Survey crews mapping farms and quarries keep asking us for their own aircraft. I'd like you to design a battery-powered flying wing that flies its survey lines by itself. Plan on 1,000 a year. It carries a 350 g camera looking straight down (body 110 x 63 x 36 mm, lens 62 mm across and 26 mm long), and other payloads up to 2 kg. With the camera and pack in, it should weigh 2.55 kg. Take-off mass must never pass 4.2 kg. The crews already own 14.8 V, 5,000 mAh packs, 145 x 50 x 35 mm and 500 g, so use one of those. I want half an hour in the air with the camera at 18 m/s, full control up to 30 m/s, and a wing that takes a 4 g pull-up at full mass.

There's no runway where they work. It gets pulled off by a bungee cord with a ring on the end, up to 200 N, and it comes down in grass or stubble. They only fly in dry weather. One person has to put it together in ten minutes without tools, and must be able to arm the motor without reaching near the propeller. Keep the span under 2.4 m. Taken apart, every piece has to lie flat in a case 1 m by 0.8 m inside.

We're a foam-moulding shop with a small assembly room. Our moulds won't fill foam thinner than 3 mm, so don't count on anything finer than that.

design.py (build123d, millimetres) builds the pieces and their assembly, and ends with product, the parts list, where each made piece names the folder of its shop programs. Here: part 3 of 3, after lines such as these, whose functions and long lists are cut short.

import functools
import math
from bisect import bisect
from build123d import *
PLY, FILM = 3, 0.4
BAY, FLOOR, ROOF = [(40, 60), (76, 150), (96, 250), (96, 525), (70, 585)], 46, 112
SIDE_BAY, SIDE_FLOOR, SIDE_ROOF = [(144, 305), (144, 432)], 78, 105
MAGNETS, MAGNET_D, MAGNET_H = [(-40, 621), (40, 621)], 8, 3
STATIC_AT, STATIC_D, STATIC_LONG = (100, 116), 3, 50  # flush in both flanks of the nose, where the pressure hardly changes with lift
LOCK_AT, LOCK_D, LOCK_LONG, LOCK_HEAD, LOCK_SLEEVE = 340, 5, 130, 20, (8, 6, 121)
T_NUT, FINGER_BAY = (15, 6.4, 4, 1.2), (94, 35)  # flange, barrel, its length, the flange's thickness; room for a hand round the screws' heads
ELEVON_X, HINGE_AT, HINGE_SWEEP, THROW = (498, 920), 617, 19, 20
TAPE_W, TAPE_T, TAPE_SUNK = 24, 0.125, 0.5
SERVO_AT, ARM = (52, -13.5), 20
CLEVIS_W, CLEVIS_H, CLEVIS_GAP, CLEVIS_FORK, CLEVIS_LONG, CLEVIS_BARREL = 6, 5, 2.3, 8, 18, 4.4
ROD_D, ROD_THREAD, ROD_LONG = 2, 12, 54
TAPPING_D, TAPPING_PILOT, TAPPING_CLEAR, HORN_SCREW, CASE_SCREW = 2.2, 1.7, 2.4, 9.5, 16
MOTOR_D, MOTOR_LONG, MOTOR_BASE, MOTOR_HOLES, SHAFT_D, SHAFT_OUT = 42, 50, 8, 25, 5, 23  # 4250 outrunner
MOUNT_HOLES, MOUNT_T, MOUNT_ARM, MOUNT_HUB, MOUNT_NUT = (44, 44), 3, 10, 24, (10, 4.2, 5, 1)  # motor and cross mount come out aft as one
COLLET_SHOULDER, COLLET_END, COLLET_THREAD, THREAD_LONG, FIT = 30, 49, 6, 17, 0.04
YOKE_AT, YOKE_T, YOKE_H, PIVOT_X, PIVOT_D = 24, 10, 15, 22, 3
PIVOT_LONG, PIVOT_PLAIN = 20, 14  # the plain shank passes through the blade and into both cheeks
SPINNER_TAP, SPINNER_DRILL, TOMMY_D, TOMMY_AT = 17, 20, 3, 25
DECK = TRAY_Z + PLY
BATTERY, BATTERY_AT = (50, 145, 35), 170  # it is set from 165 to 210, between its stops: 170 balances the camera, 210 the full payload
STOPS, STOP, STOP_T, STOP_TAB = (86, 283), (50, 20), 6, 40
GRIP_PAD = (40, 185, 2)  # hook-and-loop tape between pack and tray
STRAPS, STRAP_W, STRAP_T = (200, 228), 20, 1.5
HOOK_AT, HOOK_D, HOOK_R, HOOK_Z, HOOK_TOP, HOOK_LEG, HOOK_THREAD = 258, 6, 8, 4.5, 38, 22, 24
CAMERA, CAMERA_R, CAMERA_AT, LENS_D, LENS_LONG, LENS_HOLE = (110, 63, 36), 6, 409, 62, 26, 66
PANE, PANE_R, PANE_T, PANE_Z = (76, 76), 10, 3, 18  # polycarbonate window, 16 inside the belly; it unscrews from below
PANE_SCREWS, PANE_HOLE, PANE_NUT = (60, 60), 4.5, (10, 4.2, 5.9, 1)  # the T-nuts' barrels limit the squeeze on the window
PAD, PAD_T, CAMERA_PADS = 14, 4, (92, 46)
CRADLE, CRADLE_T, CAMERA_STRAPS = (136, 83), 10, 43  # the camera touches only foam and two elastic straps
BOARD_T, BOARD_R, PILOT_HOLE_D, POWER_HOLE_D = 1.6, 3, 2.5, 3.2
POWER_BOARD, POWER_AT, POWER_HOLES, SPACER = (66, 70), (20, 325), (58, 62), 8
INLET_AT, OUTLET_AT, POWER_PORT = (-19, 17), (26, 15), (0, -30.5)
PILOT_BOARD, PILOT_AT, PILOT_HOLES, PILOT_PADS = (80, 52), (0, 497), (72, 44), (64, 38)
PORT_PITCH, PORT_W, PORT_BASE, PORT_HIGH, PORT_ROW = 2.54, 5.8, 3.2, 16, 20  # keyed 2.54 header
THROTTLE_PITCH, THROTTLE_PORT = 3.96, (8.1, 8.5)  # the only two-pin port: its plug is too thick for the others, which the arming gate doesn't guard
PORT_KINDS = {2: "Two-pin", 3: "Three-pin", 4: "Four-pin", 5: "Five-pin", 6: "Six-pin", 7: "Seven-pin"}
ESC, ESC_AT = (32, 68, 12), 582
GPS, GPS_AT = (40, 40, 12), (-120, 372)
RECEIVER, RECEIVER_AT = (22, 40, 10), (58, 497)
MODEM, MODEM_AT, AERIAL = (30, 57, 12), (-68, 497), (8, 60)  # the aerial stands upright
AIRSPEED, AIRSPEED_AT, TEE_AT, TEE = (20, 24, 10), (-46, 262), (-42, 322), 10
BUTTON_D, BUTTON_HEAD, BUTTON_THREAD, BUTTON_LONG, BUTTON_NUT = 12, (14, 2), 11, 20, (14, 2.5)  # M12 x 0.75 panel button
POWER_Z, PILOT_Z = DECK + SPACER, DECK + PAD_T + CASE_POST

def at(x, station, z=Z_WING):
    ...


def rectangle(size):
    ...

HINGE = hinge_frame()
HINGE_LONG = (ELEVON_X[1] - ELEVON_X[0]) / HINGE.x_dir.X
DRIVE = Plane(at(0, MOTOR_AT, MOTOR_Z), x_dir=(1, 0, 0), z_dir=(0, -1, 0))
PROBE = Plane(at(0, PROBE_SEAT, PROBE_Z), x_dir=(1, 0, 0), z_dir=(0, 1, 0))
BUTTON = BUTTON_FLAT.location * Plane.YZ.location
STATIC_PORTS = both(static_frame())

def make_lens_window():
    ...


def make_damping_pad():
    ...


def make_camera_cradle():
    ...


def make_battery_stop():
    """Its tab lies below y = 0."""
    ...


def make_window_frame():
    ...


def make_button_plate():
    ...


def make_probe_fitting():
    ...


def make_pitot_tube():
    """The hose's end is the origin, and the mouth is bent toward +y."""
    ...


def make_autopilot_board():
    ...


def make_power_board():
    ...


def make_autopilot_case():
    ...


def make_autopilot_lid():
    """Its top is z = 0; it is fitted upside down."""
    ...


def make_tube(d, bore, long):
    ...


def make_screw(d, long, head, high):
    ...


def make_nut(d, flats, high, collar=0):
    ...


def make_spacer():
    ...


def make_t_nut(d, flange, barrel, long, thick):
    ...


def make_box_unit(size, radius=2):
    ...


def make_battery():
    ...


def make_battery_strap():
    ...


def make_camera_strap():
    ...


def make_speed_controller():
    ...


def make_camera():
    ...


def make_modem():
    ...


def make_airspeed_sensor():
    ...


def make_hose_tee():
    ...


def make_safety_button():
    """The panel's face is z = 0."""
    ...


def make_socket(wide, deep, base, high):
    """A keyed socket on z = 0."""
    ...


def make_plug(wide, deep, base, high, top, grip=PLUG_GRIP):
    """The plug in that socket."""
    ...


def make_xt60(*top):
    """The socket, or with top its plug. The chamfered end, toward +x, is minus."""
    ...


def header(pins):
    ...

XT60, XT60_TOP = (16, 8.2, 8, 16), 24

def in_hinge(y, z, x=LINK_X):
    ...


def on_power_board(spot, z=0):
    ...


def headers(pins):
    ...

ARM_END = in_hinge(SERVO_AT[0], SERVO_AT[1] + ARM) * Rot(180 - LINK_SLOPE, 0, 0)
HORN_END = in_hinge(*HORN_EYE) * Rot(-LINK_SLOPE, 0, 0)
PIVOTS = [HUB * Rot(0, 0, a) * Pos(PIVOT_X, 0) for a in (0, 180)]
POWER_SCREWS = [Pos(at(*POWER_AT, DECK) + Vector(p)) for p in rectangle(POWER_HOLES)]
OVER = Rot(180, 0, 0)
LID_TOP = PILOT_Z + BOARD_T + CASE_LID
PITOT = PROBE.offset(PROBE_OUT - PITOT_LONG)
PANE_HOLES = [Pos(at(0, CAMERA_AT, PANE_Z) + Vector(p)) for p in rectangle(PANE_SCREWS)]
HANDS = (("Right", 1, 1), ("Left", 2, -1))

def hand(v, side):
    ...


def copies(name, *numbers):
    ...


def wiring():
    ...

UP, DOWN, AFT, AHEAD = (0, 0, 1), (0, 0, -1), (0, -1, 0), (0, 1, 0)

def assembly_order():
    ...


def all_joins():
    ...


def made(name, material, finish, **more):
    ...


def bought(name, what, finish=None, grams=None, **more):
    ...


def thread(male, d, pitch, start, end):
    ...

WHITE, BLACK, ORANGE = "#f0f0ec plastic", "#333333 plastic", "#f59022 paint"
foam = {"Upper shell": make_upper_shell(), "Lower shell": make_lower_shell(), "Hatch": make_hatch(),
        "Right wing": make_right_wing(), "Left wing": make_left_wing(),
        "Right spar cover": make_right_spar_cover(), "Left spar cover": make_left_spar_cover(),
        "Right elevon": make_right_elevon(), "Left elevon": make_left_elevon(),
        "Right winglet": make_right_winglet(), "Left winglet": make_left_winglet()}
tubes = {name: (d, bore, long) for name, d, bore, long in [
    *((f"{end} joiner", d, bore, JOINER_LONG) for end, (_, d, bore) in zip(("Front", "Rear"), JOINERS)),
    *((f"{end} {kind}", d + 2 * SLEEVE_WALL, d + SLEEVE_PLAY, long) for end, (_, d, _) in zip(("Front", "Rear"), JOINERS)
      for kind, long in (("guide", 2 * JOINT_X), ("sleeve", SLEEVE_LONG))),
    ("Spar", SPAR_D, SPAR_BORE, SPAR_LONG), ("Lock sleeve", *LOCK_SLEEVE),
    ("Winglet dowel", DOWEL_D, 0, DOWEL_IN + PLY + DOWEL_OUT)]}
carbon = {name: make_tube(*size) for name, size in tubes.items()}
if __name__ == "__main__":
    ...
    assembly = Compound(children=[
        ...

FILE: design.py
        *[Pos(at(0, s, DECK)) * Rot(90, 0, 0) * make_battery_stop() for s in STOPS],  # Battery stop
        Pos(at(0, (sum(STOPS) + STOP_T) / 2, DECK)) * make_box_unit(GRIP_PAD),  # Grip pad-1
        Pos(at(0, BATTERY_AT, DECK + GRIP_PAD[2])) * make_battery(),  # Battery-1
        *[Pos(at(0, s, DECK)) * make_battery_strap() for s in STRAPS],  # Battery strap
        *[place * Pos(0, 0, -PLY) * OVER * make_nut(3, 5.5, 2.4, 1.6) for place in POWER_SCREWS],  # Tray nut

        Pos(at(0, CAMERA_AT, DECK)) * make_camera_cradle(),  # Camera cradle-1
        Pos(at(0, CAMERA_AT, DECK + PAD_T)) * make_camera(),  # Camera-1
        *[Pos(at(side * CAMERA_STRAPS, CAMERA_AT, DECK)) * make_camera_strap() for side in (1, -1)],  # Camera strap
        Pos(at(0, CAMERA_AT, PANE_Z)) * make_lens_window(),  # Lens window-1
        Pos(at(0, CAMERA_AT, PANE_Z + PANE_T)) * make_window_frame(),  # Window frame-1
        *[place * Pos(0, 0, PANE_T + PLY) * make_t_nut(3, *PANE_NUT) for place in PANE_HOLES],  # Window nut
        *[place * OVER * make_screw(3, 6, 5.7, 1.65) for place in PANE_HOLES],  # Window screw
        *[Pos(at(*spot, DECK) + Vector(p)) * make_damping_pad() for spot, size in (((0, CAMERA_AT), CAMERA_PADS), (PILOT_AT, PILOT_PADS)) for p in rectangle(size)],  # Damping pad
        Pos(at(*POWER_AT, POWER_Z)) * make_power_board(),  # Power board-1
        *[place * make_spacer() for place in POWER_SCREWS],  # Board spacer
        *[place * Pos(0, 0, SPACER + BOARD_T) * make_screw(3, 6, 5.7, 1.65) for place in POWER_SCREWS],  # Board screw
        Pos(on_power_board(INLET_AT)) * Rot(0, 0, 90) * make_xt60(),  # Battery socket-1
        Pos(on_power_board(INLET_AT)) * Rot(0, 0, 90) * make_xt60(XT60_TOP),  # Battery plug-1
        Pos(on_power_board(OUTLET_AT)) * Rot(0, 0, -90) * make_xt60(),  # Controller socket-1
        Pos(on_power_board(OUTLET_AT)) * Rot(0, 0, -90) * make_xt60(XT60_TOP),  # Controller plug-1
        Pos(at(*PILOT_AT, DECK + PAD_T)) * make_autopilot_case(),  # Autopilot case-1
        Pos(at(*PILOT_AT, PILOT_Z)) * make_autopilot_board(),  # Autopilot board-1
        Pos(at(*PILOT_AT, LID_TOP)) * OVER * make_autopilot_lid(),  # Autopilot lid-1
        *[Pos(at(*PILOT_AT, LID_TOP) + Vector(p)) * make_screw(TAPPING_D, CASE_SCREW, 4.2, 1.8) for p in rectangle(PILOT_HOLES)],  # Case screw
        *[place * make_socket(*header(2)) for place in headers(2)],  # Two-pin socket
        *[place * make_socket(*header(3)) for place in headers(3)],  # Three-pin socket
        *[place * make_socket(*header(4)) for place in headers(4)],  # Four-pin socket
        *[place * make_socket(*header(5)) for place in headers(5)],  # Five-pin socket
        *[place * make_socket(*header(6)) for place in headers(6)],  # Six-pin socket
        *[place * make_socket(*header(7)) for place in headers(7)],  # Seven-pin socket
        *[place * make_plug(*header(2), PORT_HIGH) for place in headers(2)],  # Two-pin plug
        *[place * make_plug(*header(3), PORT_HIGH) for place in headers(3)],  # Three-pin plug
        *[place * make_plug(*header(4), PORT_HIGH) for place in headers(4)],  # Four-pin plug
        *[place * make_plug(*header(5), PORT_HIGH) for place in headers(5)],  # Five-pin plug
        *[place * make_plug(*header(6), PORT_HIGH) for place in headers(6)],  # Six-pin plug
        *[place * make_plug(*header(7), PORT_HIGH) for place in headers(7)],  # Seven-pin plug
        Pos(at(0, ESC_AT, FLOOR)) * make_speed_controller(),  # Speed controller-1
        Pos(at(*GPS_AT, SIDE_FLOOR)) * make_box_unit(GPS, 8),  # Satellite receiver-1
        Pos(at(*RECEIVER_AT, DECK)) * make_box_unit(RECEIVER),  # Radio receiver-1
        Pos(at(*MODEM_AT, DECK)) * make_modem(),  # Modem-1
        Pos(at(*AIRSPEED_AT, DECK)) * make_airspeed_sensor(),  # Airspeed sensor-1
        Pos(at(*TEE_AT, DECK)) * make_hose_tee(),  # Hose tee-1
        BUTTON * Pos(0, 0, -PLY) * make_button_plate(),  # Button plate-1
        BUTTON * make_safety_button(),  # Safety button-1
        BUTTON * Pos(0, 0, -PLY) * OVER * make_nut(BUTTON_D, *BUTTON_NUT),  # Button nut-1
        PROBE.location * make_probe_fitting(),  # Probe fitting-1
        PITOT.location * make_pitot_tube(),  # Pitot tube-1
        *[place * make_tube(STATIC_D, 1.5, STATIC_LONG) for place in STATIC_PORTS],  # Static port
    ])

    pieces = [
        *(made(name, "foam", BLACK if name == "Hatch" or "elevon" in name else WHITE) for name in foam),
        *(made(f"{name} {kind}", "PET", BLACK) for name, _, _ in HANDS for kind in ("edge guard", "front patch", "rear patch")),
        made("Belly guard", "PET", BLACK), made("Hinge tape", "PET", BLACK, flexible=True), made("Servo cover", "PET", WHITE),
        made("Damping pad", "foam", "dark grey foam"), made("Camera cradle", "foam", "dark grey foam"), made("Vent", "ASA", BLACK),
        made("Body rib", "plywood", ORANGE), made("Wing rib", "plywood", ORANGE), made("Tip rib", "plywood", "dark grey paint"),
        made("Motor bulkhead", "plywood", "black paint"),
        *(made(name, "plywood", "plywood") for name in ("Battery tray", "Camera tray", "Avionics tray", "Hook plate", "Hatch tongue", "Battery stop", "Spar rib",
                                                        "Hook web", "Window frame", "Button plate")),
        made("Lens window", "PC", "clear"), made("Pitot tube", "stainless steel 304", "stainless steel"),
        made("Horn", "PA6", "white plastic"), made("Back plate", "PA6", "white plastic"),
        made("Clevis", "PA6", "light grey plastic", threads=[thread(False, ROD_D, 0.4, (0, CLEVIS_LONG, 0), (0, CLEVIS_FORK, 0))]),
        made("Pushrod", "stainless steel 304", "stainless steel",
             threads=[thread(True, ROD_D, 0.4, (0, 0, z), (0, 0, z + ROD_THREAD)) for z in (0, ROD_LONG - ROD_THREAD)]),
        made("Collet", "aluminium 7075-T6", "aluminium", threads=[thread(True, COLLET_THREAD, 1, (0, 0, COLLET_END), (0, 0, COLLET_END - THREAD_LONG))]),
        made("Prop driver", "aluminium 6061-T6", "black anodised"), made("Yoke", "aluminium 6061-T6", "black anodised"),
        made("Spinner", "aluminium 6061-T6", "polished aluminium", threads=[thread(False, COLLET_THREAD, 1, (0, 0, 0), (0, 0, SPINNER_TAP))]),
        made("Blade", "PA6-GF30", "#1c1c1c plastic"), made("Probe fitting", "aluminium 6061-T6", "orange anodised"),
        made("Launch hook", "stainless steel 304", "stainless steel"), made("Cross mount", "aluminium 5052-H32", "black anodised"),
        made("Hatch pull", "aluminium 5052-H32", "black anodised"),
        made("Autopilot case", "ABS", "dark blue plastic"), made("Autopilot lid", "ABS", "dark blue plastic"),
        made("Autopilot board", "FR4", "green"), made("Power board", "FR4", "green"),
        *(bought(name, f"carbon fibre {f'tube {d:g} x {bore:g}' if bore else f'rod {d:g}'} x {long:g}", "black plastic", round(carbon[name].volume * 1.55e-3, 1), material="carbon fibre")
          for name, (d, bore, long) in tubes.items()),
        bought("Motor stator", "brushless outrunner motor 4250, 650 rpm/V, 14.8 V 650 W", "black anodised", 115, material="aluminium",
               threads=[thread(False, 3, 0.5, p, p - Vector(0, 0, MOTOR_BASE - 1)) for p in (Vector(MOTOR_HOLES / 2, 0).rotate(Axis.Z, 45 + 90 * k) for k in range(4))]),
        bought("Motor rotor", "brushless outrunner motor 4250, 650 rpm/V, 14.8 V 650 W", "blackened steel", 80, material="steel"),
        bought("Servo", "digital metal-gear servo 29 x 13 x 30 with arm, 5 V, 0.42 N m, 0.15 s per 60 deg", "black plastic", 20),
        bought("Servo arm", "digital metal-gear servo 29 x 13 x 30 with arm, 5 V, 0.42 N m, 0.15 s per 60 deg", "light grey plastic", 2),
        bought("Speed controller", "brushless speed controller 60 A, 14.8 V, with brake and low-voltage cut-off", "black plastic", 62),
        # A flight pack has no protection of its own: the fuses and the speed controller's cut-off guard it
        bought("Battery", "lithium polymer battery 4S 14.8 V 5000 mAh 30C, with balance lead", "blue plastic", 500),
        bought("Battery strap", "hook-and-loop strap 20 x 300 with buckle", "red fabric", 6, material="fabric"),
        bought("Grip pad", "self-adhesive hook-and-loop tape 40 x 185, its mate on the pack", "black fabric", 5, material="fabric"),
        bought("Camera strap", "elastic hook-and-loop strap 20 x 300", "black fabric", 5, material="fabric"),
        bought("Under tape", "self-adhesive glass-cloth tape 25 x 430, laid on primed foam", "white fabric", 2.5, material="fabric"),
        bought("Camera", "mapping camera 24 MP with 20 mm lens and its own cell", "black plastic", 350),
        bought("Wing screw", "nylon thumb screw M5 x 130", "white plastic", 6, material="PA6", threads=[thread(True, LOCK_D, 0.8, (0, 0, 25 - LOCK_LONG), (0, 0, -LOCK_LONG))]),
        *(bought(name, f"flanged T-nut M{d}", "zinc steel", grams, material="steel", threads=[thread(False, d, pitch, (0, 0, thick), (0, 0, -long))])
          for name, d, pitch, (_, _, long, thick), grams in (("T-nut", LOCK_D, 0.8, T_NUT, 2), ("Mount nut", 3, 0.5, MOUNT_NUT, 0.8), ("Window nut", 3, 0.5, PANE_NUT, 0.9))),
        bought("Pivot screw", "folding-propeller socket screw M3 x 20, class 12.9, with a plain shank of 14", "blackened steel", 1.4, material="alloy steel 42CrMo4",
               threads=[thread(True, PIVOT_D, 0.5, (0, 0, -PIVOT_PLAIN), (0, 0, -PIVOT_LONG))]),
        bought("Satellite receiver", "satellite receiver with compass 5 V 0.3 W", "black plastic", 20),
        bought("Radio receiver", "radio control receiver 2.4 GHz 5 V 0.3 W", "black plastic", 10),
        bought("Modem", "telemetry modem 900 MHz 5 V 4 W with aerial", "aluminium", 32),
        bought("Airspeed sensor", "differential pressure sensor module 5 V 0.02 W", "grey plastic", 5),
        bought("Safety button", "lit momentary panel push button M12 x 0.75, 3.3 V, IP65, with leads", "red plastic", 5,
               threads=[thread(True, BUTTON_D, 0.75, (0, 0, 0), (0, 0, -BUTTON_THREAD))]),
        bought("Button nut", "panel nut M12 x 0.75, 14 across flats", "chrome", 1.2, material="brass", threads=[thread(False, BUTTON_D, 0.75, (0, 0, 0), (0, 0, BUTTON_NUT[1]))]),
        bought("Static port", "static port tube 3 x 50", "aluminium", 0.7, material="aluminium"), bought("Hose tee", "barbed hose tee 3 mm", "white plastic", 0.4, material="PA6"),
        bought("Root socket", "MPX six-pin socket", "green plastic", 2), bought("Root plug", "MPX six-pin plug", "green plastic", 2),
        bought("Battery socket", "XT60 board connector, pins, 60 A", "yellow plastic", 3.5), bought("Battery plug", "XT60 plug, sleeves, 60 A", "yellow plastic", 3.5),
        bought("Controller socket", "XT60 board connector, sleeves, 60 A", "yellow plastic", 3.5), bought("Controller plug", "XT60 plug, pins, 60 A", "yellow plastic", 3.5),
        bought("Servo socket", "keyed 2.54 cable connector, 3 pins, 3 A", "white plastic", 0.4), bought("Servo plug", "keyed 2.54 plug, 3 pins, 3 A", "black plastic", 0.4),
        *(bought(f"{size} {kind}", f"keyed {THROTTLE_PITCH if pins == 2 else PORT_PITCH} {what}, {pins} pins, 3 A", colour, pins / 8) for pins, size in PORT_KINDS.items()
          for kind, what, colour in (("socket", "board connector", "white plastic"), ("plug", "plug", "black plastic"))),
        bought("Board spacer", "hexagon spacer M3 x 8 with 8 mm stud", "aluminium", 0.6, material="aluminium",
               threads=[thread(False, 3, 0.5, (0, 0, SPACER), (0, 0, 2)), thread(True, 3, 0.5, (0, 0, 0), (0, 0, -SPACER))]),
        bought("Magnet", f"MAGNET {MAGNET_D}x{MAGNET_H}"), bought("Clevis screw", "ISO7045 M2x10"), bought("Clevis nut", "ISO10511 M2"), bought("Drive pin", "ISO2338 2x12"),
        bought("Horn screw", "TAPPING 2.2x9.5"), bought("Case screw", "TAPPING 2.2x16"), bought("Motor screw", "ISO7380 M3x8"),
        bought("Mount screw", "ISO7380 M3x10"), bought("Board screw", "ISO7380 M3x6"), bought("Window screw", "ISO7380 M3x6"),
        bought("Rod nut", "ISO4032 M2"), bought("Pivot nut", "ISO10511 M3"), bought("Tray nut", "ISO10511 M3"), bought("Hook nut", "ISO4032 M6"), bought("Hook lock nut", "ISO7040 M6"),
        bought("Lock washer", "large washer 5.3 x 15 x 1.2, ISO 7093", "stainless steel", 1.5, material="stainless steel 304"),
        bought("Hook washer", "large washer 6.4 x 18 x 1.6, ISO 7093", "stainless steel", 2.8, material="stainless steel 304")]

    bodies = {"frame": ["Lower shell-1"],
              "propeller": ["Motor rotor-1", "Collet-1", "Prop driver-1", "Drive pin-1", "Yoke-1", "Spinner-1", *copies("Pivot screw", 1, 2), *copies("Pivot nut", 1, 2)]}
    joints = [{"name": "propeller", "type": "hinge", "on": "frame", "moves": "propeller", "at": list(DRIVE.origin), "axis": list(DRIVE.z_dir)}]
    drives = [{"joint": "propeller", "by": ["Motor stator-1", "Motor rotor-1"], "rated": 0.6, "peak": 0.8, "speed": 50000}]
    loops, stops = [], []
    for name, n, side in HANDS:
        elevon, servo, rod, blade = (f"{name.lower()} {part}" for part in ("elevon", "servo", "rod", "blade"))
        axis = [-side * v for v in hand(HINGE.x_dir, side)]  # a positive angle lifts the trailing edge
        bodies |= {elevon: [f"{name} elevon-1", f"Horn-{n}", f"Back plate-{n}", *copies("Horn screw", 2 * n - 1, 2 * n)], servo: [f"Servo arm-{n}"],
                   rod: [f"Pushrod-{n}", *(f"{piece}-{k}" for piece in ("Clevis", "Clevis screw", "Clevis nut", "Rod nut") for k in (n, n + 2))], blade: [f"Blade-{n}"]}
        joints += [
            {"name": elevon, "type": "hinge", "on": "frame", "moves": elevon, "at": hand(in_hinge(0, TAPE_T / 2, HINGE_LONG / 2).position, side), "axis": axis,
             "range": [-THROW, THROW], "flexes": f"Hinge tape-{n}"},
            {"name": servo, "type": "hinge", "on": "frame", "moves": servo, "at": hand(in_hinge(*SERVO_AT).position, side), "axis": axis},
            {"name": rod, "type": "hinge", "on": servo, "moves": rod, "at": hand(ARM_END.position, side), "axis": axis},
            {"name": blade, "type": "hinge", "on": "propeller", "moves": blade, "at": list(PIVOTS[n - 1].position), "axis": [0, 0, -side], "range": [0, 90], "holds_by": "load"}]
        loops.append({"between": [rod, elevon], "at": hand(HORN_END.position, side), "axis": axis})
        stops += [{"joint": blade, "at": angle, "between": [f"Blade-{n}", "Yoke-1"]} for angle in (0, 90)]
        # At the hinge, through a linkage of 1.3 to 1.7: a third of the servo's stall torque, its stall torque, and its speed
        drives.append({"joint": elevon, "by": [f"Servo-{n}", f"Servo arm-{n}"], "rated": 0.18, "peak": 0.53, "speed": 230})

    product = {
        "name": "X8 flying-wing mapping aircraft",
        "yearly": 1000,
        "pieces": {name: entry for piece in pieces for name, entry in piece.items()},
        "bodies": bodies, "joins": all_joins(), "joints": joints, "loops": loops, "stops": stops, "drives": drives,
        "slings": [[f"Under tape-{n}", "frame", f"{name.lower()} elevon"] for name, n, _ in HANDS],
        "tools": [{"on": "Camera tray-1", "at": list(at(0, CAMERA_AT, DECK)), "payload_kg": 2}],
        "balances": True,
        # Rails: battery 14.8 V, 39 A at full throttle (44 A on a fresh pack), by its XT60 plug, the power board's 60 A fuse and shunt and a second XT60 to the 60 A speed controller (12 AWG);
        #   servo rail 5 V 3 A and avionics rail 5 V 3 A, from the board's two converters behind a 5 A fuse, by the six-wire lead to the autopilot; 3.3 V on the autopilot.
        # Motor: three phase leads from the speed controller, which senses back-EMF, brakes, cuts off at 3.3 V a cell and takes its pulse from the throttle port.
        # Servos (1.2 A each at stall, potentiometer inside): elevon ports, root socket and plug, lead in the wing's groove, plug beside the servo.
        # Satellite receiver, radio receiver, modem, airspeed sensor and camera shutter: one port and lead each; hoses join the pitot tube and, by a tee, both static ports to the sensor.
        # Stop: the safety button, by the safety port, sets and clears a latch on the autopilot, which is clear at power-up and holds if the button's lead opens.
        #   While it is clear, a logic gate that no program can override blocks the throttle's pulse, and the speed controller brakes the motor.
        #   The elevons work armed or not. Pulling the battery plug isolates everything.
        "cables": wiring(),
        "order": assembly_order(),
        "show": [{"move": {"right elevon": THROW, "left elevon": THROW}, "seconds": 0.7},
                 {"move": {"right elevon": -THROW, "left elevon": -THROW}, "seconds": 0.8},
                 {"move": {"propeller": 720, "right elevon": 8, "left elevon": 8}, "seconds": 1, "steady": True},
                 {"move": {"propeller": 1800, "right elevon": THROW, "left elevon": -THROW}, "seconds": 1.2, "steady": True},
                 {"move": {"propeller": 2880, "right elevon": -THROW, "left elevon": THROW}, "seconds": 1.2, "steady": True},
                 {"move": {"propeller": 3240, "right elevon": 0, "left elevon": 0}, "seconds": 0.7},
                 {"move": {"right blade": 85, "left blade": 85}, "seconds": 0.8}],
        "spec": {"grams": 2550, "size": [2120, 940, None], "volts": 14.8,
                 "loads": [{"on": "Launch hook-1", "newtons": 200, "way": list(AHEAD), "at": list(at(0, HOOK_AT, HOOK_Z + HOOK_R))}]},
    }
